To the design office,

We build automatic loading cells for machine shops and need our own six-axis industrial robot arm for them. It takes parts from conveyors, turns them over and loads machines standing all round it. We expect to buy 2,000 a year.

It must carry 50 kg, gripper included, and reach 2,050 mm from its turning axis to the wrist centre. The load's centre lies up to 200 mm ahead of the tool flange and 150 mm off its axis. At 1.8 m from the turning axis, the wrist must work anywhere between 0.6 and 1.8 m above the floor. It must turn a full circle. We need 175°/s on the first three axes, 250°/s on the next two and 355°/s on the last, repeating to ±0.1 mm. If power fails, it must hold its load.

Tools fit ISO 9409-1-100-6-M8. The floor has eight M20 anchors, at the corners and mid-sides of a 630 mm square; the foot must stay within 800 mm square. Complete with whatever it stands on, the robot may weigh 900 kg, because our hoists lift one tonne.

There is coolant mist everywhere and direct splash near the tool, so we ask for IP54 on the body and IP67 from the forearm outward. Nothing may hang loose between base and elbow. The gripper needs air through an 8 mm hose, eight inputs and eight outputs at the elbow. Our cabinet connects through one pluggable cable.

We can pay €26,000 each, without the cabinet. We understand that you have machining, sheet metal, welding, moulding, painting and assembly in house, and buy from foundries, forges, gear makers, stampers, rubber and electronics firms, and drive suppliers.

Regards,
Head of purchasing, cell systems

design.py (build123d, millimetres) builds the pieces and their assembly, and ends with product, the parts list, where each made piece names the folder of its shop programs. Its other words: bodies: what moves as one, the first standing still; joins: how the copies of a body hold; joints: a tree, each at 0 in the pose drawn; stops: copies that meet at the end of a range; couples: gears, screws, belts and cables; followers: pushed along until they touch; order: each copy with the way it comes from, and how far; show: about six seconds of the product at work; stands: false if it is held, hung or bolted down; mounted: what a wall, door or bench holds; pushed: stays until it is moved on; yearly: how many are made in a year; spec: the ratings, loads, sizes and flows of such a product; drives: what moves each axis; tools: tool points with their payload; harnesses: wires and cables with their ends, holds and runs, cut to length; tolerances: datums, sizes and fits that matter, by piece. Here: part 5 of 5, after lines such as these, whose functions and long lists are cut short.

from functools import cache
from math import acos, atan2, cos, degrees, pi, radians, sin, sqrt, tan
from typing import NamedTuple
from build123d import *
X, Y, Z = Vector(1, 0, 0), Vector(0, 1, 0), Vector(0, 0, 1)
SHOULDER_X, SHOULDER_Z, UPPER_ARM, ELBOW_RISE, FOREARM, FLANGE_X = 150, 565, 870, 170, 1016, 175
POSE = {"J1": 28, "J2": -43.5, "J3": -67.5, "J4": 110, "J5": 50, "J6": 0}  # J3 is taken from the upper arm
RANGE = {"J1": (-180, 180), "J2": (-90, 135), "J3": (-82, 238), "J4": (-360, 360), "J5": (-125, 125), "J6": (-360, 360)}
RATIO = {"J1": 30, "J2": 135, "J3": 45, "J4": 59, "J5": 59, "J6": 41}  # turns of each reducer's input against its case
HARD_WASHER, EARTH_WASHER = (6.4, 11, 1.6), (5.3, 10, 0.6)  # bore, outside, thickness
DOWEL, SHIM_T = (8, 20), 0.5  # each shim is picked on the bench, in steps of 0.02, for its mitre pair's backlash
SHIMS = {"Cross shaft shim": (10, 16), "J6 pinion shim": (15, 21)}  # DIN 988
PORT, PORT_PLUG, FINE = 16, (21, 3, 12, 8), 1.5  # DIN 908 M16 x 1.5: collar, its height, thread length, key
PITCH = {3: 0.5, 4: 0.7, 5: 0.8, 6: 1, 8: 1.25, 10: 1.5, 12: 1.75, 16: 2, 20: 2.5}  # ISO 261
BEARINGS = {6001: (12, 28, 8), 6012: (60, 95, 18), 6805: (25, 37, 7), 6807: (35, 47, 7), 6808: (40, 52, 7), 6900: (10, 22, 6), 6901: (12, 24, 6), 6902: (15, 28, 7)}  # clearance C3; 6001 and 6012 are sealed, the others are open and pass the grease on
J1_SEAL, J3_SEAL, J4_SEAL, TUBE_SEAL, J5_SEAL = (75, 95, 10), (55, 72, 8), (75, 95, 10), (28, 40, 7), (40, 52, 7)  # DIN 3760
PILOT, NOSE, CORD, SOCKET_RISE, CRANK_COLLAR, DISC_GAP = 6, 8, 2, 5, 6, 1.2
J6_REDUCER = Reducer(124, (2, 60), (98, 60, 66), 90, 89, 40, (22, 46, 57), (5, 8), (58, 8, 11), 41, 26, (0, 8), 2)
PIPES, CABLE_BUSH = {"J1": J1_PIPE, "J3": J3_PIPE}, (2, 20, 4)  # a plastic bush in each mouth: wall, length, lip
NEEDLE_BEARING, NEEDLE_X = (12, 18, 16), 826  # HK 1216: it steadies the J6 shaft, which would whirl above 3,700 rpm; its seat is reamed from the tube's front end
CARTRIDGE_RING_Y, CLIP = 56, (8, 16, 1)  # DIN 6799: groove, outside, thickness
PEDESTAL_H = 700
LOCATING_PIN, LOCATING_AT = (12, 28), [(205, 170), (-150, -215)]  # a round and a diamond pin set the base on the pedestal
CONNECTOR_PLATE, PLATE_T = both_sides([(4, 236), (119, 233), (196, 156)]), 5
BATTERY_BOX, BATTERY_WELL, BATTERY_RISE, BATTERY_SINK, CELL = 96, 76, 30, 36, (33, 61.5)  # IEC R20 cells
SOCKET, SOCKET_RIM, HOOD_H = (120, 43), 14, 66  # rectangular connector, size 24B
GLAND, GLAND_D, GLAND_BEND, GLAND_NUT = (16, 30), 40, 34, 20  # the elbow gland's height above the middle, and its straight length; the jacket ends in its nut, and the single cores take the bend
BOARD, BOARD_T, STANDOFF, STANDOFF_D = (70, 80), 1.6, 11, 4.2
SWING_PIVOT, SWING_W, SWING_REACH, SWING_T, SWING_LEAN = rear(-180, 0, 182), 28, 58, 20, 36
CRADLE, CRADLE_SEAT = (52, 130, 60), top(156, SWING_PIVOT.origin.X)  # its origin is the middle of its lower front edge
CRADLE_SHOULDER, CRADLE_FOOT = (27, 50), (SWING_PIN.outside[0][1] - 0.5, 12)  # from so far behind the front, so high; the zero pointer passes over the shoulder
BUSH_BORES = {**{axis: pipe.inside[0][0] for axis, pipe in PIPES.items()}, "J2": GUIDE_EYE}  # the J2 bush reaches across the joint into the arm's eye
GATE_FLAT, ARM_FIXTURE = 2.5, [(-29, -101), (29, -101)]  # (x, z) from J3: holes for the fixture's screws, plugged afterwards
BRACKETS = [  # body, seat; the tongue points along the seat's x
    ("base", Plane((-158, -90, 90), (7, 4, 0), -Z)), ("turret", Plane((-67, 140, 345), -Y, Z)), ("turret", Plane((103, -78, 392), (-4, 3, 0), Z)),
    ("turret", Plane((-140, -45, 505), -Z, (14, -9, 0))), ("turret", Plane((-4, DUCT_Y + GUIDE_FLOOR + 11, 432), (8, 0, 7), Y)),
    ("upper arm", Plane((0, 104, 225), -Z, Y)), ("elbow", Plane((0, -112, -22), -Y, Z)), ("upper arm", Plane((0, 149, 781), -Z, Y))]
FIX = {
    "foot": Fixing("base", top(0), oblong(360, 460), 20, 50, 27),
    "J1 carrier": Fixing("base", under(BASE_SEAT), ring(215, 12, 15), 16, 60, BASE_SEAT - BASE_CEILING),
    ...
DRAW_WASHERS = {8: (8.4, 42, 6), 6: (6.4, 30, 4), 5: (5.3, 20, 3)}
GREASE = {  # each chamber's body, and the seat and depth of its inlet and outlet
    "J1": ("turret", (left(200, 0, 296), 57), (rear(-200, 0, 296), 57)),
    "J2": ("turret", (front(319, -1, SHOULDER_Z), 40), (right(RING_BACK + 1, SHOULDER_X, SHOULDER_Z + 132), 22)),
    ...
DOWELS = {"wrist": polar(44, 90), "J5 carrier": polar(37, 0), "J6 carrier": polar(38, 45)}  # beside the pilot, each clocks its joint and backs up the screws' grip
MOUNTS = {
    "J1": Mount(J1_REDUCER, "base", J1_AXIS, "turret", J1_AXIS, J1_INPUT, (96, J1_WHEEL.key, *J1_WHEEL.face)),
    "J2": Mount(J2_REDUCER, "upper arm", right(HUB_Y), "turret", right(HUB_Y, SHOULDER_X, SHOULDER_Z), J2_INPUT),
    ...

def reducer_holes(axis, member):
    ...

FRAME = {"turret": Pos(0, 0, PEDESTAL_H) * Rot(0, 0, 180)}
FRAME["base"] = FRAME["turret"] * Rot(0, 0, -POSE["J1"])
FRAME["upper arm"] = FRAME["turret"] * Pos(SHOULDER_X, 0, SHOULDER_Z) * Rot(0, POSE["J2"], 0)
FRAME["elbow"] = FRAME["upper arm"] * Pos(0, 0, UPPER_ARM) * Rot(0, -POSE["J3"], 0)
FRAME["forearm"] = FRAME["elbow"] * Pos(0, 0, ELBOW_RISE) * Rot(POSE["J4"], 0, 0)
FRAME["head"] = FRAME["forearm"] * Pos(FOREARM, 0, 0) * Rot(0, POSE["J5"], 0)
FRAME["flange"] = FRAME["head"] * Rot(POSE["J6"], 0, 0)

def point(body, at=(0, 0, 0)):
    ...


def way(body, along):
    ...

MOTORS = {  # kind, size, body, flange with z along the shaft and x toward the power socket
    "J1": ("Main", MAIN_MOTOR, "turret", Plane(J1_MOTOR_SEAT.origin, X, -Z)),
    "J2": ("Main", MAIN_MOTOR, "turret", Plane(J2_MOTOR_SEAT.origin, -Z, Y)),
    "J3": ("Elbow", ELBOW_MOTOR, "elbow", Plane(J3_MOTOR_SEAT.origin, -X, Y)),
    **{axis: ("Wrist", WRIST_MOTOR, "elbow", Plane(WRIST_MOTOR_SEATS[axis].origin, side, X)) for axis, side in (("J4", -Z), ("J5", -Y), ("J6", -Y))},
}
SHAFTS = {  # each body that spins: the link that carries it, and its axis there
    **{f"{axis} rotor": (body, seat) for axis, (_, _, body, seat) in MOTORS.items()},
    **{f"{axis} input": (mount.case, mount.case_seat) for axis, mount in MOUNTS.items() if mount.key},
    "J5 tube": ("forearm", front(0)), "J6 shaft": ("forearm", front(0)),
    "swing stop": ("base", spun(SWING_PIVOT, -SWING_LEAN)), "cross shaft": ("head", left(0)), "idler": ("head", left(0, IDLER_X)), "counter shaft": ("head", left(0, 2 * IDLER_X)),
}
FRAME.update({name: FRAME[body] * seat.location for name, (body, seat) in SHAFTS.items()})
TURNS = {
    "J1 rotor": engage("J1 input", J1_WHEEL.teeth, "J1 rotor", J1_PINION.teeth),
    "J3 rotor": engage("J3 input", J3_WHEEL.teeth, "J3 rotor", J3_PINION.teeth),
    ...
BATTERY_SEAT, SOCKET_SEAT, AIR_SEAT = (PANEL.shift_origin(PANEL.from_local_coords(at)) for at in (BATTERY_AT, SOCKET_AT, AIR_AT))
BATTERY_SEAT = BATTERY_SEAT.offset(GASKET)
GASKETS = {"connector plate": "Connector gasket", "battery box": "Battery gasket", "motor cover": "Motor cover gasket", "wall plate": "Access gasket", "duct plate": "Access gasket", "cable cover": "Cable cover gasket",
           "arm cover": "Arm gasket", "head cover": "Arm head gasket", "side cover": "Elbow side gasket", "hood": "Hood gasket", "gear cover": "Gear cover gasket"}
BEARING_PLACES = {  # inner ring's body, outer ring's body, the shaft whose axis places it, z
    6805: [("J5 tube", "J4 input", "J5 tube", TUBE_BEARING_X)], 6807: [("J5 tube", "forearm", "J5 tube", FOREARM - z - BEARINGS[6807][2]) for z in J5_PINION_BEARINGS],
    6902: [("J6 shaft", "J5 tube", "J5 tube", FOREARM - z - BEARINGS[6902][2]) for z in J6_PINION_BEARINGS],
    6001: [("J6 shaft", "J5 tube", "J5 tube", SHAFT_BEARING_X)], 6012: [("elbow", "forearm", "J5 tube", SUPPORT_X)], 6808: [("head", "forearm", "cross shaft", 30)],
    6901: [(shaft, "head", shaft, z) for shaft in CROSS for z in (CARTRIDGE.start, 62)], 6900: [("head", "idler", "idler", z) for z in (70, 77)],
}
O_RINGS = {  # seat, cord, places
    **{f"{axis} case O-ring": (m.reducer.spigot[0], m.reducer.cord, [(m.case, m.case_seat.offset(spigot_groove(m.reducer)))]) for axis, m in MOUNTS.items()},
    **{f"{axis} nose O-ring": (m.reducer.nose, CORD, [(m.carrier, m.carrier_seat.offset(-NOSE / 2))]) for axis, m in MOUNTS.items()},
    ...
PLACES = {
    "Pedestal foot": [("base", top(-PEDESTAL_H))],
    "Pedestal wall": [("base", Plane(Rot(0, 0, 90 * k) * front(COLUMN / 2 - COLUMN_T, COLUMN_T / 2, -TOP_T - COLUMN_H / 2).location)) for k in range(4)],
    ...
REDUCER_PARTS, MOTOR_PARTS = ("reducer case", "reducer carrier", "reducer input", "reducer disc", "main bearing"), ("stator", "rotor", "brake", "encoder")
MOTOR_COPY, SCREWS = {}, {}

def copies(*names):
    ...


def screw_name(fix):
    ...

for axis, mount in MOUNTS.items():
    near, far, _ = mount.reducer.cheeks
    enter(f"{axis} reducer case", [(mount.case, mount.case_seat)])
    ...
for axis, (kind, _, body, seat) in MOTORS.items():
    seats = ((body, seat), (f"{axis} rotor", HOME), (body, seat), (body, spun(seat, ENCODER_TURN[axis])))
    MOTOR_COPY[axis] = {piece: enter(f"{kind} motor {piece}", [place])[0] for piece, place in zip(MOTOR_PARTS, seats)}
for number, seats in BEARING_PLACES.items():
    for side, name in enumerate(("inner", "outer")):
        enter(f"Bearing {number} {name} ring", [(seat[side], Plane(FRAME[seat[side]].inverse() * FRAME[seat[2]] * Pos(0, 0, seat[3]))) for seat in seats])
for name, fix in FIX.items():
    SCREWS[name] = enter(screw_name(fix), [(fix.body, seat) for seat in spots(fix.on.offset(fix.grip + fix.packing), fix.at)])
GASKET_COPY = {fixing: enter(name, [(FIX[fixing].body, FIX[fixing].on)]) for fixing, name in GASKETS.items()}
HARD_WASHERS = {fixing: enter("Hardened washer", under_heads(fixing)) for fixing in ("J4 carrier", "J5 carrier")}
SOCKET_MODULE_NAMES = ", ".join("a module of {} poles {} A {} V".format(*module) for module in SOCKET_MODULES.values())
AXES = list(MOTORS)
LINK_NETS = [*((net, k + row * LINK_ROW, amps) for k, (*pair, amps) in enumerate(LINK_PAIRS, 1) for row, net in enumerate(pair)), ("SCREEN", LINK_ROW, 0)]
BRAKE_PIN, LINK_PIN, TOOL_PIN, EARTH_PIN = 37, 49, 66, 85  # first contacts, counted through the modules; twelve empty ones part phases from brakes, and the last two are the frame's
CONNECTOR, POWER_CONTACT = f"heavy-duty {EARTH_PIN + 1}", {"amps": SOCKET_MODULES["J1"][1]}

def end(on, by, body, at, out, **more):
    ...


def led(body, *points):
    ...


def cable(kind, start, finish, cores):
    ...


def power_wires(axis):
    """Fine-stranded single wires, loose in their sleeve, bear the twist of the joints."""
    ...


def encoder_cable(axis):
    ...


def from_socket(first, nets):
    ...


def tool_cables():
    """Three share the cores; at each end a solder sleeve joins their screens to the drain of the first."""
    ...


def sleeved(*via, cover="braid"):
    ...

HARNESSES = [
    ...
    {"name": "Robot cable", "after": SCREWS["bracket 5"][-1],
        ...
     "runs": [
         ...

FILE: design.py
         ["tie 4", 320, *led("turret", (-105, -66, 428), (-60, -66, 425), (-10, -64, 465), (42, -46, 525)), "J1 encoder"],
         ["tie 4", 505, *led("turret", (-105, -72, 425), (-55, -75, 425), (-30, -75, 490), (-10, -85, 585), (36, -170, 590), (24, -240, 568)), "J2 encoder"],
         sleeved("tie 4", 250, *led("turret", (-113, -52, 420), (-90, -10, 378), (-70, 60, 372)), "tie 2"),
         sleeved("tie 2", 258, *led("turret", (-67, 212, 374), (-35, 266, 404)), "tie 5"),
         sleeved("tie 5", 455, *led("turret", (85, 270, 508), (128, 250, 546), (150, 195, 565)), *led("upper arm", (0, 142, 22), (0, 121, 80)), "tie 6"),
         ["tie 6", 125, *led("upper arm", (26, 132, 250), (18, 124, 272)), "arm earth"],
         sleeved("tie 6", 560, *led("upper arm", (0, 160, 500)), "tie 8"),
         sleeved("tie 8", 415, *led("upper arm", (0, 176, 820), (0, 158, 858), (0, 115, UPPER_ARM)), *led("elbow", (0, 20, 0)), "tie 7"),
         sleeved("tie 7", 265, *led("elbow", (-25, -176, -12), (-52, -140, -45), (-40, -85, -85)), "J3 power"),
         ["tie 7", 175, *led("elbow", (-18, -178, 2), (-48, -176, -12), (-28, -166, -34)), "J3 encoder"],
         sleeved("tie 7", 475, *led("elbow", (-30, -176, 12), (-68, -135, 28), (-85, -50, 45), (-80, 10, 100), (-20, 34, 128)), "J4 power"),
         ["tie 7", 370, *led("elbow", (-26, -176, 18), (-58, -130, 38), (-75, -45, 52), (-76, 15, 115)), "J4 encoder"],
         sleeved("tie 7", 255, *led("elbow", (10, -174, 30), (30, -160, 80), (42, -145, 130)), "J5 power"),
         ["tie 7", 200, *led("elbow", (-12, -174, 30), (-32, -160, 75), (-44, -140, 115)), "J5 encoder"],
         sleeved("tie 7", 185, *led("elbow", (12, -174, 22), (36, -150, 46)), "J6 power"),
         ["tie 7", 150, *led("elbow", (-16, -174, 20)), "J6 encoder"],
         ["tie 7", 380, *led("elbow", (14, -176, 26), (65, -158, 62), (130, -140, 130)), "tool"],
         ["tie 7", 370, *led("elbow", (2, -180, 40), (12, -150, 95), (35, -126, 150), (95, -124, 215)), "air outlet"]],
     "wires": [
         *(wire for axis in AXES for wire in power_wires(axis)),
         ["PE", f"socket.{EARTH_PIN}", "earth.1", "4 mm2 green-yellow flex"], ["PE", f"socket.{EARTH_PIN + 1}", "base earth 2.1", "4 mm2 green-yellow flex"],
         ["PE", "base earth 1.1", "arm earth.1", "2.5 mm2 green-yellow ETFE flex"]],
     "cables": [
         *map(encoder_cable, AXES),
         cable("16x0.14 screened twisted-pair cable", "socket", "board J1", from_socket(LINK_PIN, LINK_NETS)), *tool_cables(),
         {"kind": "PU hose 8x5", "d": 8, "from": "air inlet", "to": "air outlet"}]},
    {"name": "Battery lead", "after": "Battery box-1",
     "ends": {"box": end("Battery box-1", "lead", "base", BATTERY_SEAT.from_local_coords((26, -BATTERY_WELL / 4, -BATTERY_SINK)), X), "board": {"board": "Encoder board-1", "ref": "J4"}},
     "runs": [{"via": ["box", 105, "board"], "cover": "twisted"}],
     "wires": [["CELLS", "box.1", "board.1", "AWG24 red", 0.01], ["GND", "box.2", "board.2", "AWG24 black", 0.01]]},
    {"name": "Connection cable",
     "ends": {"plug": end("Base socket-1", CONNECTOR, "base", SOCKET_SEAT.from_local_coords((GLAND[0] - GLAND_BEND - GLAND_NUT, 0, SOCKET_RIM + HOOD_H + GLAND[1] + GLAND_BEND)), -Z, drawn="Cable plug-1", **POWER_CONTACT),
              "cabinet": {"by": "open", "at": point("base", (-470, -420, 16 - PEDESTAL_H)), "out": way("base", Y)}},
     "runs": [["plug", 941, *led("base", (-456, -146, -60), (-425, -146, -350), (-420, -190, -610)), "cabinet"]],
     "cables": [{"kind": "screened hybrid robot cable, cores sized as in the arm, the signal bundles in screens of their own", "d": 28, "from": "plug", "to": "cabinet"}]},
]

# ================================================================ the product
YELLOW, BLUE, GREY, BLACK = "#f2d81c paint", "#5568ad paint", "#45474d paint", "#17171a paint"
MADE = [  # A356 is aged to T6, 42CrMo4 comes quenched and tempered, iron and the weldment are stress relieved; these furnace runs are no steps of their own
    ("mild steel S235", BLUE, ["Pedestal foot", "Pedestal wall", "Pedestal top"]),
    ("cast iron", GREY, ["Base"]),
    ("ductile iron", YELLOW, ["Turret", "Upper arm"]),
    ("aluminium A356", YELLOW, ["Motor cover", "Cable guide", "Cable cover", "Elbow housing", "Elbow hood", "Forearm", "Wrist housing", "Wrist head"]),
    ("mild steel S235", GREY, ["Connector plate", "Bottom plate", "Crush tube"]),
    ("mild steel S235", YELLOW, ["Access plate", "Arm cover", "Arm head cover", "Zero pointer", "Zero block"]),
    ("structural steel S355", GREY, ["Swing stop", "Cradle gib"]),
    ("ductile iron", GREY, ["Stop cradle"]),
    ("stainless steel 304", "stainless steel", ["Cartridge shim"]),
    ("aluminium 5052-H32", YELLOW, ["Elbow side cover", "Gear cover"]),
    ("steel DC01", "zinc steel", ["Cable bracket"]),
    ("rubber NBR", "black rubber", [*GASKETS.values(), "Stop pad"]),
    ("case-hardening steel 16MnCr5", "steel", ["J1 pinion", "J1 centre gear", "J3 pinion", "J3 centre gear", "J4 pinion", "J5 pinion", "J6 pinion", "J4 gear", "J5 gear", "J6 gear", "Cheek gear", "Idler gear", "J5 mitre gear", "J6 mitre gear", "J5 mitre pinion", "J6 mitre pinion"]),
    ("alloy steel 42CrMo4", "steel", ["J5 drive tube", "J6 drive shaft", "Cross shaft", "Idler pin"]),
    ("alloy steel 42CrMo4", "blackened steel", ["Stop pin"]),
    ("steel C45", "steel", ["Bearing cartridge", "Pinion cartridge", "J1 cable pipe", "J3 cable pipe", "J4 spindle", "Gear spacer"]),
    ("steel C45", "blackened steel", ["Tool flange"]),
    ("aluminium 6061-T6", BLACK, ["Wrist cap"]),
    ("aluminium 6061-T6", "aluminium", ["Bearing spacer"]),
    ("FR4", "green plastic", ["Encoder board"]),
]
REDUCER_DATA = {  # name, and the grams of case, carrier, input, a disc and a main bearing
    "J1": ("hollow cycloidal reducer 350 mm, 30:1, 3100 N m", (24500, 21500, 3000, 6000, 1100)),
    "J2": ("cycloidal reducer 312 mm, 135:1, 3200 N m", (6100, 16000, 850, 3200, 500)),
    "J3": ("hollow cycloidal reducer 216 mm, 45:1, 1200 N m", (3750, 4700, 850, 1450, 230)),
    "J4": ("hollow cycloidal reducer 152 mm, 60:1, 340 N m", (2850, 2250, 1200, 860, 240)),  # its 106 x 124 x 13 bearings take a tilting moment of 900 N m, 1,800 at the peak
    "J5": ("cycloidal reducer 140 mm, 60:1, 260 N m", (2650, 1350, 590, 480, 90)),
    "J6": ("cycloidal reducer 124 mm, 41:1, 170 N m", (2500, 1500, 220, 440, 75)),
}
MOTOR_DATA = {  # name (rated power, stall torque, top speed), and the grams of stator, rotor, brake and encoder
    "Main": ("AC servo motor 4.5 kW 30 N m 4000 rpm 400 V, with absolute encoder and holding brake 35 N m", (12500, 7000, 4000, 450)),
    "Elbow": ("AC servo motor 2.5 kW 12 N m 4000 rpm 400 V, with absolute encoder and holding brake 12 N m", (6200, 3000, 2100, 350)),
    "Wrist": ("AC servo motor 1 kW 4 N m 4000 rpm 400 V, with absolute encoder and holding brake 4 N m", (2300, 1000, 800, 200)),
}
DRIVES = {"J1": (2800, 6000, 175), "J2": (3200, 7800, 175), "J3": (1150, 2700, 175), "J4": (250, 520, 250), "J5": (240, 500, 250), "J6": (155, 330, 355)}  # rated, peak, speed; the gearing loses a fifth


def thread(size, start, end, male=False, fine=0):
    return {"male": male, "d": size, "pitch": fine or PITCH[size], "from": list(start), "to": list(end)}


def threads(cuts):
    return [thread(cut.thread[0], *(cut.on.from_local_coords((*at, -depth)) for depth in (cut.head[1] if cut.head else 0, cut.thread[1])), fine=cut.fine) for cut in cuts if cut.thread for at in cut.at]


def bought(name, finish, material, grams, *tapped_holes):
    return {"bought": name, "finish": finish, "material": material, "grams": grams, **({"threads": list(tapped_holes)} if tapped_holes else {})}


PIECES = {name: {"folder": name.lower().replace(" ", "_"), "material": material, "finish": finish} for material, finish, names in MADE for name in names}
for axis, (name, masses) in REDUCER_DATA.items():
    for piece, grams in zip(REDUCER_PARTS, masses):
        holes = reducer_holes(axis, piece.split()[1]) if piece in REDUCER_PARTS[:2] else []
        PIECES[f"{axis} {piece}"] = bought(name, BLACK if piece == "reducer case" else "steel", "steel", grams, *threads(holes))
for kind, motor, _, _ in MOTORS.values():
    for piece, grams, finish in zip(MOTOR_PARTS, MOTOR_DATA[kind][1], (BLACK, "steel", BLACK, "#c8201e plastic")):
        holes = [thread(motor.draw, Z * motor.shaft[1], Z * (motor.shaft[1] - 3.5 * motor.draw))] * (piece == "rotor")
        PIECES[f"{kind} motor {piece}"] = bought(MOTOR_DATA[kind][0], finish, "steel", grams, *holes)
PIECES.update({
    **{screw_name(fix): {"bought": f"{'ISO7380' if fix.button else 'ISO4762'} M{fix.size}x{fix.length}", "finish": "blackened steel"} for fix in FIX.values()},
    **{f"Bearing {number} {side} ring": {"bought": f"BEARING {number}"} for number in BEARINGS for side in ("inner", "outer")},
    **{f"Bearing {number} {side} ring": bought("thin-section ball bearing 61{}, {} x {} x {}".format(number % 1000, *BEARINGS[number]), "steel", "steel", grams) for number, masses in ((6807, (9, 19)), (6808, (10, 22))) for side, grams in zip(("inner", "outer"), masses)},
    **{f"Bearing 6012 {side} ring": bought("sealed deep groove ball bearing 6012-2RS C3, {} x {} x {}".format(*BEARINGS[6012]), "steel", "steel", grams) for side, grams in (("inner", 140), ("outer", 280))},
    **{name: {"bought": f"ORING {int(round(seat - 1.6 * cord, 1))}x{cord}", "material": "rubber NBR"} for name, (seat, cord, _) in O_RINGS.items()},
    **{name: bought("lip seal DIN 3760 A {} x {} x {}".format(*sizes), "black rubber", "rubber FKM", grams)
       for name, sizes, grams in (("J1 pipe seal", J1_SEAL, 40), ("J3 pipe seal", J3_SEAL, 22), ("Spindle seal", J4_SEAL, 40), ("Tube seal", TUBE_SEAL, 8), ("Cheek seal", J5_SEAL, 10))},
    **{f"Draw washer M{size}": bought("hardened shaft end washer {} x {} x {}".format(*sizes), "blackened steel", "steel", round(sizes[1] ** 2 * sizes[2] / 170)) for size, sizes in DRAW_WASHERS.items()},
    "Foot washer": {"bought": "ISO7089 M20"}, "Air nut": {"bought": f"ISO4035 M12x{FINE}"}, "Standoff": {"bought": f"STANDOFF M3x{PLATE_T + STANDOFF}"},
    "Key": bought("parallel key DIN 6885 A 3 x 3 x 10", "steel", "steel", 0.7),
    "Grease nipple": bought("grease nipple DIN 71412 A M6", "zinc steel", "steel", 4, thread(6, Z * 0, Z * -6, True)),
    "Grease plug": bought("sealing screw plug M6 x 8", "blackened steel", "steel", 3, thread(6, Z * 0, Z * -8, True)),
    "Air fitting": bought("push-in bulkhead air fitting M12 x 1.5 for 8 mm hose", "brass", "brass", 55, thread(12, Z * 0, Z * -14, True, FINE)),
    "Air valve": bought("push-in bulkhead air fitting M12 x 1.5 for 8 mm hose, with non-return valve and push-button vent", "brass", "brass", 100, thread(12, Z * 0, Z * -14, True, FINE)),
    "Stop buffer": bought("stop buffer 44 x 30 x 32, rubber on a steel core", "black rubber", "steel", 190),
    "Cap plug": bought("snap-in hole plug 16 mm for 3 mm sheet", "black plastic", "LDPE", 2),
    "Port plug": bought("screw plug DIN 908 M16 x 1.5, thread precoated with sealant", "blackened steel", "steel", 22, thread(PORT, Z * 0, Z * -PORT_PLUG[2], True, FINE)),
    "Fixture plug": {"bought": "ISO4026 M8x10", "finish": "blackened steel"}, "Idler clip": {"bought": f"DIN6799 {CLIP[0]}"},
    "Outlet plug": {"bought": "ISO4026 M8x10", "finish": "blackened steel"},  # like the fixture plugs it is set with thread sealant
    "Hardened washer": bought("hardened washer ISO 7092 300 HV, {} x {} x {}".format(*HARD_WASHER), "blackened steel", "steel", 0.8),
    "Dowel": bought("hardened diamond locating pin {} x {}".format(*DOWEL), "steel", "steel", 6), "Locating pin": bought("hardened dowel pin ISO 8734 {} x {}".format(*LOCATING_PIN), "steel", "steel", 25),
    "Diamond pin": bought("hardened diamond locating pin {} x {}".format(*LOCATING_PIN), "steel", "steel", 20),
    "Swing pin": bought("headed pin ISO 2341 A 16 x 50", "blackened steel", "steel", 90),
    "Circlip": bought("snap ring for bores SB 37, without eyes, 2.3 x 1.5 in section", "blackened steel", "spring steel", 3) | {"flexible": True},
    "Shaft circlip": bought("snap ring for bores SB 28, without eyes, 1.75 x 1.2 in section", "blackened steel", "spring steel", 1.3) | {"flexible": True},
    **{name: bought(f"shim ring DIN 988 {bore} x {outside} x {SHIM_T}", "steel", "steel", 0.6) for name, (bore, outside) in SHIMS.items()},
    **{f"{axis} cable bush": bought(f"push-in conduit end bush for a {bore} mm bore", "black plastic", "HDPE", grams) for (axis, bore), grams in zip(BUSH_BORES.items(), (11, 8, 15))},
    "Earth washer": bought("serrated lock washer DIN 6798 A 5.3", "zinc steel", "steel", 0.3),
    "V-ring": bought("V-ring axial lip seal V-120A", "black rubber", "rubber NBR", 22),
    "Needle bearing": bought("sealed drawn-cup needle bearing HK 1216-2RS, {} x {} x {}".format(*NEEDLE_BEARING), "steel", "steel", 12),
    "Battery box": bought("panel battery holder for four D cells, with cap", "black plastic", "ABS", 130, thread(4, Z * BATTERY_RISE, Z * (BATTERY_RISE - 14))),
    "Battery cap": bought("cap of the battery holder", "black plastic", "ABS", 35),
    "Battery cap seal": bought("seal of the battery holder's cap", "black rubber", "rubber NBR", 2),
    "Cell": bought("alkaline D cell LR20 1.5 V", "zinc steel", "steel", 140),
    **{name: bought(f"lever-locked modular connector set 24B, with {SOCKET_MODULE_NAMES} and leading earth: bulkhead housing with its gasket, and hood with M40 elbow gland", "#8d9096 paint", "aluminium", grams) for name, grams in (("Base socket", 420), ("Cable plug", 680))},
    "Tool socket": bought("M23 flange socket, 19 pins, with cap", "zinc steel", "zinc", 110),
})

LINKS = {  # each axis: the link it sits on, the link it moves, a point in its bearings and its direction there
    "J1": ("base", "turret", (0, 0, 230), Z), "J2": ("turret", "upper arm", (0, 23, 0), Y), "J3": ("upper arm", "elbow", (0, 86, 0), -Y),
    "J4": ("elbow", "forearm", (273, 0, 0), X), "J5": ("forearm", "head", (0, 0, 0), Y), "J6": ("head", "flange", (126, 0, 0), X),
}


def reduction(axis, shaft):
    """A cycloidal reducer's input turns with the case, against the carrier."""
    on, moves, _, along = LINKS[axis]
    sense = round(Vector(way(moves, along)).dot(Vector(way(shaft, Z))))
    return {"follows": shaft, "drive": axis, "ratio": RATIO[axis] * sense * (1 if MOUNTS[axis].case == moves else -1), "between": [f"{axis} reducer input-1", f"{axis} reducer carrier-1"], "unit": True}


def against_carrier(axis):
    return (RATIO[axis] + 1) / RATIO[axis]


def mesh(follows, drive, ratio, *between):
    return {"follows": follows, "drive": drive, "ratio": ratio, "between": list(between)}


def put(names, body=None, along=None, travel=0):
    return {"put": [names] if isinstance(names, str) else list(names), **({"from": way(body, along), "travel": travel} if body else {})}


def lay(name, number=1, travel=40, side=1):
    """A copy that comes along the normal of the plane on which it stands."""
    body, seat = PLACES[name][number - 1]
    return put(f"{name}-{number}", body, seat.z_dir * side, travel)


def screw(name):
    return put(SCREWS[name], FIX[name].body, FIX[name].on.z_dir, FIX[name].length + 2)


def bench(name, steps, body, along, travel):
    return [{"group": name, "steps": steps}, put(f"@{name}", body, along, travel)]


def bearing(number, copy, side, travel):
    return put([f"Bearing {number} {name} ring-{copy}" for name in ("inner", "outer")], BEARING_PLACES[number][copy - 1][2], Z * side, travel)


def lead(names, body, *moves):
    """What comes round a corner; the moves go from its place outward."""
    return {**put(names), "path": [way(body, move) for move in moves]}


def bracket(number, *moves):
    return [lead(f"Cable bracket-{number}", BRACKETS[number - 1][0], *moves), screw(f"bracket {number}")]


def sideways(names, fixing, lift, aside):
    """Copies that come in from outside their circle and are then lowered into their holes."""
    fix = FIX[fixing]
    return [lead(name, fix.body, fix.on.z_dir * lift, (fix.on.from_local_coords(at) - fix.on.origin).normalized() * aside) for name, at in zip(names, fix.at)]


def reducer_steps(axis):
    return [put(copies(*(f"{axis} {piece}" for piece in REDUCER_PARTS))), lay(f"{axis} case O-ring", 1, 130, -1 if axis == "J5" else 1), lay(f"{axis} nose O-ring", 1, 110, -1)]


def motor_steps(axis, travel, *further):
    kind, motor, body, seat = MOTORS[axis]
    number = int(MOTOR_COPY[axis]["rotor"][-1])
    steps = [put(MOTOR_COPY[axis].values()), lay(f"{kind} motor O-ring", number, 60)]
    fasten = lead(SCREWS[f"{axis} motor"], body, seat.z_dir * -(motor.frame + motor.brake + travel), *further) if further else screw(f"{axis} motor")
    if f"{axis} pinion" in PLACES:
        steps += [lay(f"{axis} pinion"), lay(f"Draw washer M{motor.draw}", number), screw(f"{axis} pinion")]
    return [{"group": f"{axis} motor", "steps": steps}, lead(f"@{axis} motor", body, seat.z_dir * -travel, *further), fasten]


def cartridge_steps(k):
    steps = [put(f"Bearing cartridge-{k}"), bearing(6901, 2 * k - 1, -1, 20), lay("Cross shaft", k, 70), bearing(6901, 2 * k, 1, 30),
             lay("Cross shaft shim", k), lay("Key", 1 + 2 * k), lay("Key", 2 + 2 * k), lay("Cartridge O-ring", k, 50, -1), lay("J6 mitre gear", k, 30, -1), lay("Cheek gear", k)]
    return [*bench(f"cartridge {k}", steps, "head", Y, 90), screw(f"cartridge {k}")]  # the head is warmed for it


def cover(name, fixing, number=1, travel=60, along=None):
    """Its gasket if it has one, the piece, and its screws."""
    fix = FIX[fixing]
    return [*(put(copy, fix.body, along or fix.on.z_dir, travel) for copy in (*GASKET_COPY.get(fixing, ()), f"{name}-{number}")), screw(fixing)]


def carrier_screws(fixing):
    return [put(HARD_WASHERS[fixing], FIX[fixing].body, FIX[fixing].on.z_dir, 15), screw(fixing)]


SWIVEL = [
    put("Turret-1"), lay("J1 pipe seal", 1, 70), lay("Stop pin", 1, 60), put(copies("Fixture plug")[len(ARM_FIXTURE):], "turret", -Z, 30),
    *bench("J1 reducer", [*reducer_steps("J1"), lay("J1 cable pipe", 1, 190, -1), lay("J1 centre gear", 1, 80), lay("J1 cable bush"), lay("J1 cable bush", 2), lay("Passage O-ring")], "turret", -Z, 90), screw("J1 case"),
    *bench("base", [put("Base-1"), lay("Outlet plug"), *cover("Zero block", "zero block"),
                    *bracket(1, Z * -20, X * 130, Z * -90)], "base", -Z, 90), screw("J1 carrier"), *cover("Bottom plate", "bottom plate"),
]
J1_STOP = [
    {"group": "J1 stop", "steps": [put("Stop cradle-1"), put("Swing stop-1", "base", X, 30), lay("Swing pin", 1, 50), lay("Crush tube"), lay("Crush tube", 2)]},
    {**lead("@J1 stop", "base", Z * 12, (-14, 0, 32), (-40, 0, 70)), "turn": {"at": point("base", CRADLE_SEAT.from_local_coords((-CRADLE[0], 0, CRADLE_FOOT[1]))), "axis": way("base", -Y), "angle": 30}},
    screw("shear"), lead("Cradle gib-1", "base", Z * 36, X * -80), screw("gib"),
]
ELBOW = [
    put("Elbow housing-1"), lay("J3 pipe seal", 1, 90),
    *bench("J3 reducer", [*reducer_steps("J3"), lay("J3 cable pipe", 1, 130, -1), lay("J3 centre gear", 1, 60), lay("J3 cable bush"), lay("J3 cable bush", 2), lay("Passage O-ring", 3)], "elbow", Y, 100), screw("J3 case"),
    *bracket(7, Z * 10, Y * -220), *motor_steps("J3", 270), put(copies("Stop pad"), "elbow", Y, 30), lay("Grease nipple", 3, 15), lay("Grease nipple", 4, 15),
]
DRIVE_SHAFTS = [
    *reducer_steps("J4"), lay("J4 gear", 1, 30, -1),
    *bench("J5 tube", [put("J5 drive tube-1"), lay("Needle bearing", 1, 140), bearing(6805, 1, -1, 45)], "forearm", -X, 830), lay("Circlip"), lay("Gear spacer", 1, 40, -1),
    lead("Key-1", "J5 tube", X * 2, Z * -30), lay("J5 gear", 1, 50, -1), lay("J6 drive shaft", 1, 900, -1), bearing(6001, 1, -1, 30), lay("Shaft circlip"), lay("Key", 2, 50), lay("J6 gear", 1, 30, -1),
]

PINION_STEPS = [  # a sleeve through the cartridge backs the front bearing's inner ring while the J5 pinion is pressed in
    put("Pinion cartridge-1"), bearing(6807, 1, 1, 30), lay("J5 mitre pinion", 1, 110, -1), bearing(6807, 2, -1, 30), bearing(6902, 2, 1, 60), lay("Bearing spacer", 1, 50, -1),
    *bench("J6 mitre pinion", [put("J6 mitre pinion-1"), lay("J6 pinion shim", 1, 50, -1), bearing(6902, 1, -1, 50)], "forearm", X, 60), lay("Cartridge shim", 1, 120, -1),
]
WRIST = [
    put("Wrist housing-1"), lay("Dowel", 1), *bench("mitre pinions", PINION_STEPS, "forearm", -X, 135), screw("pinion cartridge"),
    bearing(6808, 1, 1, 30), lay("Cheek seal", 1, 30, -1), put("Wrist head-1", "head", X, 170), lay("Dowel", 2),
    *bench("J5 reducer", [*reducer_steps("J5"), lay("J5 mitre gear", 1, 30, -1)], "head", -Y, 60), *carrier_screws("J5 carrier"), lay("Wrist cap O-ring"), lay("Wrist cap"), screw("J5 case"),
    *cartridge_steps(1), *cartridge_steps(2), lay("Idler pin"),
    *bench("idler", [put("Idler gear-1"), bearing(6900, 1, -1, 20), bearing(6900, 2, 1, 20)], "head", Y, 30), lead("Idler clip-1", "head", Z * -13, Y * 20), *cover("Gear cover", "gear cover"),
    *bench("J6 reducer", [*reducer_steps("J6"), lay("J6 mitre gear", 3, 30, -1)], "head", X, 40), screw("J6 case"), lay("Dowel", 3), *cover("Tool flange", "J6 carrier"),
]
FOREARM_STEPS = [
    put("Forearm-1"), lay("Tube seal"), lay("Forearm O-ring"), lay("Outlet plug", 3), bearing(6012, 1, -1, 190), lay("Spindle seal", 1, 180),
]
PANEL_STEPS = [
    put("Connector plate-1"), put(copies("Standoff"), "base", -X, 20), *cover("Encoder board", "board"), *cover("Battery box", "battery box"),
    lay("Base socket"), screw("socket"), lay("Air fitting"), lay("Air nut"), lay("Earth washer"), screw("earth"),
]
ORDER = [
    put("Pedestal foot-1"), *(put(wall, "base", Z, 700) for wall in copies("Pedestal wall")), lay("Pedestal top"), lay("Locating pin"), lay("Diamond pin"),
    *bench("swivel", SWIVEL, "base", Z, 50), *sideways(copies("Foot washer"), "foot", 10, 150), *sideways(SCREWS["foot"], "foot", 55, 150),
    *J1_STOP, *cover("Zero pointer", "pointer"), *bracket(2, Z * 100), *bracket(3, Z * 20, Y * -220), *bracket(4, Y * -280),
    *bench("J2 reducer", [*reducer_steps("J2"), lay("Passage O-ring", 2)], "turret", Y, 80), screw("J2 case"), *motor_steps("J1", 430), *motor_steps("J2", 330), screw("J2 input"),
    put(copies("Stop buffer"), "turret", Y, 60), screw("buffers"),
    put("Upper arm-1", "turret", Y, 250), screw("J2 carrier"), screw("J2 carrier, inner"), *bracket(6, Y * 110), *bracket(8, Y * 8, Z * 30, Y * 70),
    lay("Port plug", 1, 140), lay("V-ring"), lay("Outlet plug", 2, 140), put(copies("Fixture plug")[:len(ARM_FIXTURE)], "upper arm", -Y, 20),
    *bench("elbow", ELBOW, "elbow", -Y, 40), screw("J3 carrier"), lay("Grease nipple", len(GREASE) + 1, 70),
    *bench("drive shafts", DRIVE_SHAFTS, "forearm", X, 140), *bench("spindle", [put("J4 spindle-1"), lay("Tube seal", 2)], "forearm", X, 690), *carrier_screws("J4 carrier"),
    *bench("forearm", FOREARM_STEPS, "forearm", X, 720), screw("J4 case"),
    *bench("wrist", WRIST, "forearm", X, 110), *sideways(SCREWS["wrist"], "wrist", 31, 40),  # a long ball-ended driver reaches these screws along the flutes, 7 degrees off their axis
    *motor_steps("J6", 50, Z * 15, X * -280), *motor_steps("J5", 340), *motor_steps("J4", 340),
    *cover("Cable guide", "cable guide"), lay("J2 cable bush"), *bracket(5, Y * 40), lay("Earth washer", 2, 110), screw("arm earth"), lay("Earth washer", 3, 70), lay("Earth washer", 4, 70), screw("base earth"),
    lay("Connector gasket"), *bench("panel", PANEL_STEPS, "base", -X, 60), screw("connector plate"), *cover("Tool socket", "tool socket"), lay("Air valve"),
    *cover("Access plate", "wall plate", 1, 10), *cover("Access plate", "duct plate", 2, 10), *cover("Arm cover", "arm cover"), *cover("Cable cover", "cable cover"),
    *cover("Arm head cover", "head cover"), lay("Cap plug"), lay("Port plug", 2), *cover("Motor cover", "motor cover", 1, 280, -Y),
    *cover("Elbow side cover", "side cover"), *cover("Elbow hood", "hood", 1, 140), screw("hood roof"), screw("elbow spares"), screw("turret spare"),
    *(lay("Grease nipple", k, 15) for k in (1, 2, 5)), *(lay("Grease plug", k + 1, 15) for k in range(len(PLACES["Grease plug"]))),
    put(copies("Cell"), "base", -X, 70), lay("Battery cap seal"), *cover("Battery cap", "battery cap"), lay("Cable plug"),
]
PRESSED = [  # the V-ring is stretched over its boss, and the standoffs are clinched
    ("J1 cable pipe-1", "J1 reducer carrier-1"), ("J3 cable pipe-1", "J3 reducer carrier-1"), ("J1 pipe seal-1", "Turret-1"), ("J3 pipe seal-1", "Elbow housing-1"),
    ("Tube seal-1", "Forearm-1"), ("Cheek seal-1", "Wrist housing-1"), ("Tube seal-2", "J4 spindle-1"), ("Spindle seal-1", "Forearm-1"), ("V-ring-1", "Upper arm-1"), ("Idler pin-1", "Wrist head-1"),
    ("J1 centre gear-1", "J1 reducer input-1"), ("J3 centre gear-1", "J3 reducer input-1"), ("J4 gear-1", "J4 reducer input-1"),
    ("J5 gear-1", "J5 drive tube-1"), ("J5 mitre gear-1", "J5 reducer input-1"), ("Needle bearing-1", "J5 drive tube-1"),
    ("Bearing 6012 outer ring-1", "Forearm-1"),  # its inner ring floats on the spindle, so that the forearm can grow
    ("J6 gear-1", "J6 drive shaft-1"), ("J6 mitre gear-3", "J6 reducer input-1"),
    *((bush, f"{axis} cable pipe-1") for axis in PIPES for bush in copies(f"{axis} cable bush")), ("J2 cable bush-1", "Cable guide-1"),
    *(pair for k in (1, 2) for pair in ((f"Bearing cartridge-{k}", "Wrist head-1"), (f"Cheek gear-{k}", f"Cross shaft-{k}"), (f"J6 mitre gear-{k}", f"Cross shaft-{k}"))),
    *((standoff, "Connector plate-1") for standoff in copies("Standoff")),
]
BEARING_SEATS = {
    6805: [("J5 drive tube-1", "J4 reducer input-1")], 6001: [("J6 drive shaft-1", "J5 gear-1")], 6807: [("J5 mitre pinion-1", "Pinion cartridge-1")] * 2, 6902: [("J6 mitre pinion-1", "J5 mitre pinion-1")] * 2,
    6808: [("Bearing cartridge-1", "Wrist housing-1")], 6901: [(f"Cross shaft-{k}", f"Bearing cartridge-{k}") for k in (1, 1, 2, 2)], 6900: [("Idler pin-1", "Idler gear-1")] * 2,
}
PRESSED += [(f"Bearing {number} {side} ring-{k}", seat) for number, seats in BEARING_SEATS.items() for k, pair in enumerate(seats, 1) for side, seat in zip(("inner", "outer"), pair)]
BONDED = [  # with retaining compound, the rubber with contact adhesive
    ("Locating pin-1", "Pedestal top-1"), ("Diamond pin-1", "Pedestal top-1"), ("Stop pin-1", "Turret-1"), ("Swing pin-1", "Swing stop-1"),
    *((tube, "Stop cradle-1") for tube in copies("Crush tube")), *((rubber, "Elbow housing-1") for rubber in copies("Stop pad")),
    ("Dowel-1", "Wrist housing-1"), ("Dowel-2", "Wrist housing-1"), ("Dowel-3", "J6 reducer carrier-1")]
WELDED = [(f"Pedestal wall-{k}", other) for k in (1, 2, 3, 4) for other in ("Pedestal foot-1", "Pedestal top-1", f"Pedestal wall-{k % 4 + 1}")]  # MAG welds

product = {
    "name": "Six-axis industrial robot arm, 50 kg, on a pedestal",
    "yearly": 2000,
    "pieces": PIECES,
    "bodies": {body: [f"{name}-{k}" for name, places in PLACES.items() for k, (on, _) in enumerate(places, 1) if on == body] for body in ("base", *FRAME)},
    "joins": [*([*pair, "press"] for pair in PRESSED), *([*pair, "weld"] for pair in WELDED), ["Cap plug-1", "Arm head cover-1", "snap"],
              *([*pair, "glue"] for pair in BONDED)],
    "joints": [
        *({"name": axis, "type": "hinge", "on": on, "moves": moves, "at": point(moves, at), "axis": way(moves, along), "range": [end - POSE[axis] for end in RANGE[axis]]}
          for axis, (on, moves, at, along) in LINKS.items()),
        *({"name": shaft, "type": "hinge", "on": on, "moves": shaft, "at": point(shaft), "axis": way(shaft, Z)} | ({"range": [0, 2 * SWING_LEAN]} if shaft == "swing stop" else {}) for shaft, (on, _) in SHAFTS.items()),
    ],
    "stops": [{"joint": "swing stop", "at": at, "between": ["Swing stop-1", "Stop cradle-1"]} for at in (0, 2 * SWING_LEAN)],
    "followers": [{"joint": "swing stop", "between": ["Swing stop-1", "Stop pin-1"], "pushed": True}],
    # The wrist is a differential: the J5 and J6 motors turn along with J4, and the J6 motor with J5. Each couple follows one joint only
    "couples": [
        reduction("J2", "J2 rotor"), *(reduction(axis, f"{axis} input") for axis in ("J1", "J3", "J4", "J5", "J6")),
        mesh("J1 rotor", "J1 input", TURNS["J1 rotor"], "J1 pinion-1", "J1 centre gear-1"),
        mesh("J3 rotor", "J3 input", TURNS["J3 rotor"], "J3 pinion-1", "J3 centre gear-1"),
        mesh("J4 rotor", "J4 input", TURNS["J4 rotor"] * against_carrier("J4"), "J4 pinion-1", "J4 gear-1"),
        mesh("J5 tube", "J5 input", TURNS["J5 input"] * against_carrier("J5"), "J5 mitre pinion-1", "J5 mitre gear-1"),
        mesh("J5 rotor", "J5 tube", TURNS["J5 rotor"], "J5 pinion-1", "J5 gear-1"),
        mesh("counter shaft", "J6 input", TURNS["J6 input"], "J6 mitre gear-2", "J6 mitre gear-3"),
        mesh("idler", "counter shaft", TURNS["counter shaft"], "Idler gear-1", "Cheek gear-2"),
        mesh("cross shaft", "idler", TURNS["idler"], "Cheek gear-1", "Idler gear-1"),
        mesh("J6 shaft", "cross shaft", TURNS["cross shaft"], "J6 mitre pinion-1", "J6 mitre gear-1"),
        mesh("J6 rotor", "J6 shaft", TURNS["J6 rotor"], "J6 pinion-1", "J6 gear-1"),
    ],
    "drives": [{"joint": axis, "by": [MOTOR_COPY[axis]["stator"], MOTOR_COPY[axis]["rotor"]], "rated": rated, "peak": peak, "speed": speed, "brake": True,
                **{"J5": {"with": "J4"}, "J6": {"with": "J5"}}.get(axis, {})} for axis, (rated, peak, speed) in DRIVES.items()],  # J6 turns with J4 as well
    "tools": [{"on": "Tool flange-1", "at": point("flange", X * FLANGE_X), "payload_kg": 50}],
    "tolerances": {"Tool flange": {"datums": [[30, 0, 0], [J6_REDUCER.nose / 2, 0, NOSE / 2]], "features": [{"at": [*DOWELS["J6 carrier"], NOSE / 2], "size": "H7", "position": 0.03}]}},
    "harnesses": HARNESSES,
    "order": ORDER,  # filling the five chambers with grease and mastering the axes follow
    "show": [
        {"move": {"J1": -28, "J2": 70, "J3": 75, "J4": -110, "J5": 22, "J6": 0}, "seconds": 1.4},
        {"move": {"J2": 92, "J3": 78, "J5": 3, "J6": 90}, "seconds": 0.8},
        {"move": {"J2": 50, "J3": 70, "J5": 37}, "seconds": 0.8},
        {"move": {"J1": -130, "J2": 70, "J3": 100, "J4": 70, "J5": -57, "J6": -280}, "seconds": 1.6},
        {"move": {axis: 0 for axis in LINKS}, "seconds": 1.6},
    ],
    "stands": False,
    "mounted": ["Pedestal foot-1"],
    "spec": {"grams": 560000 + 255000, "watts": 2500, "ip": 54},  # the pedestal's 255 kg are an estimate; forearm and wrist are meant for IP67
}
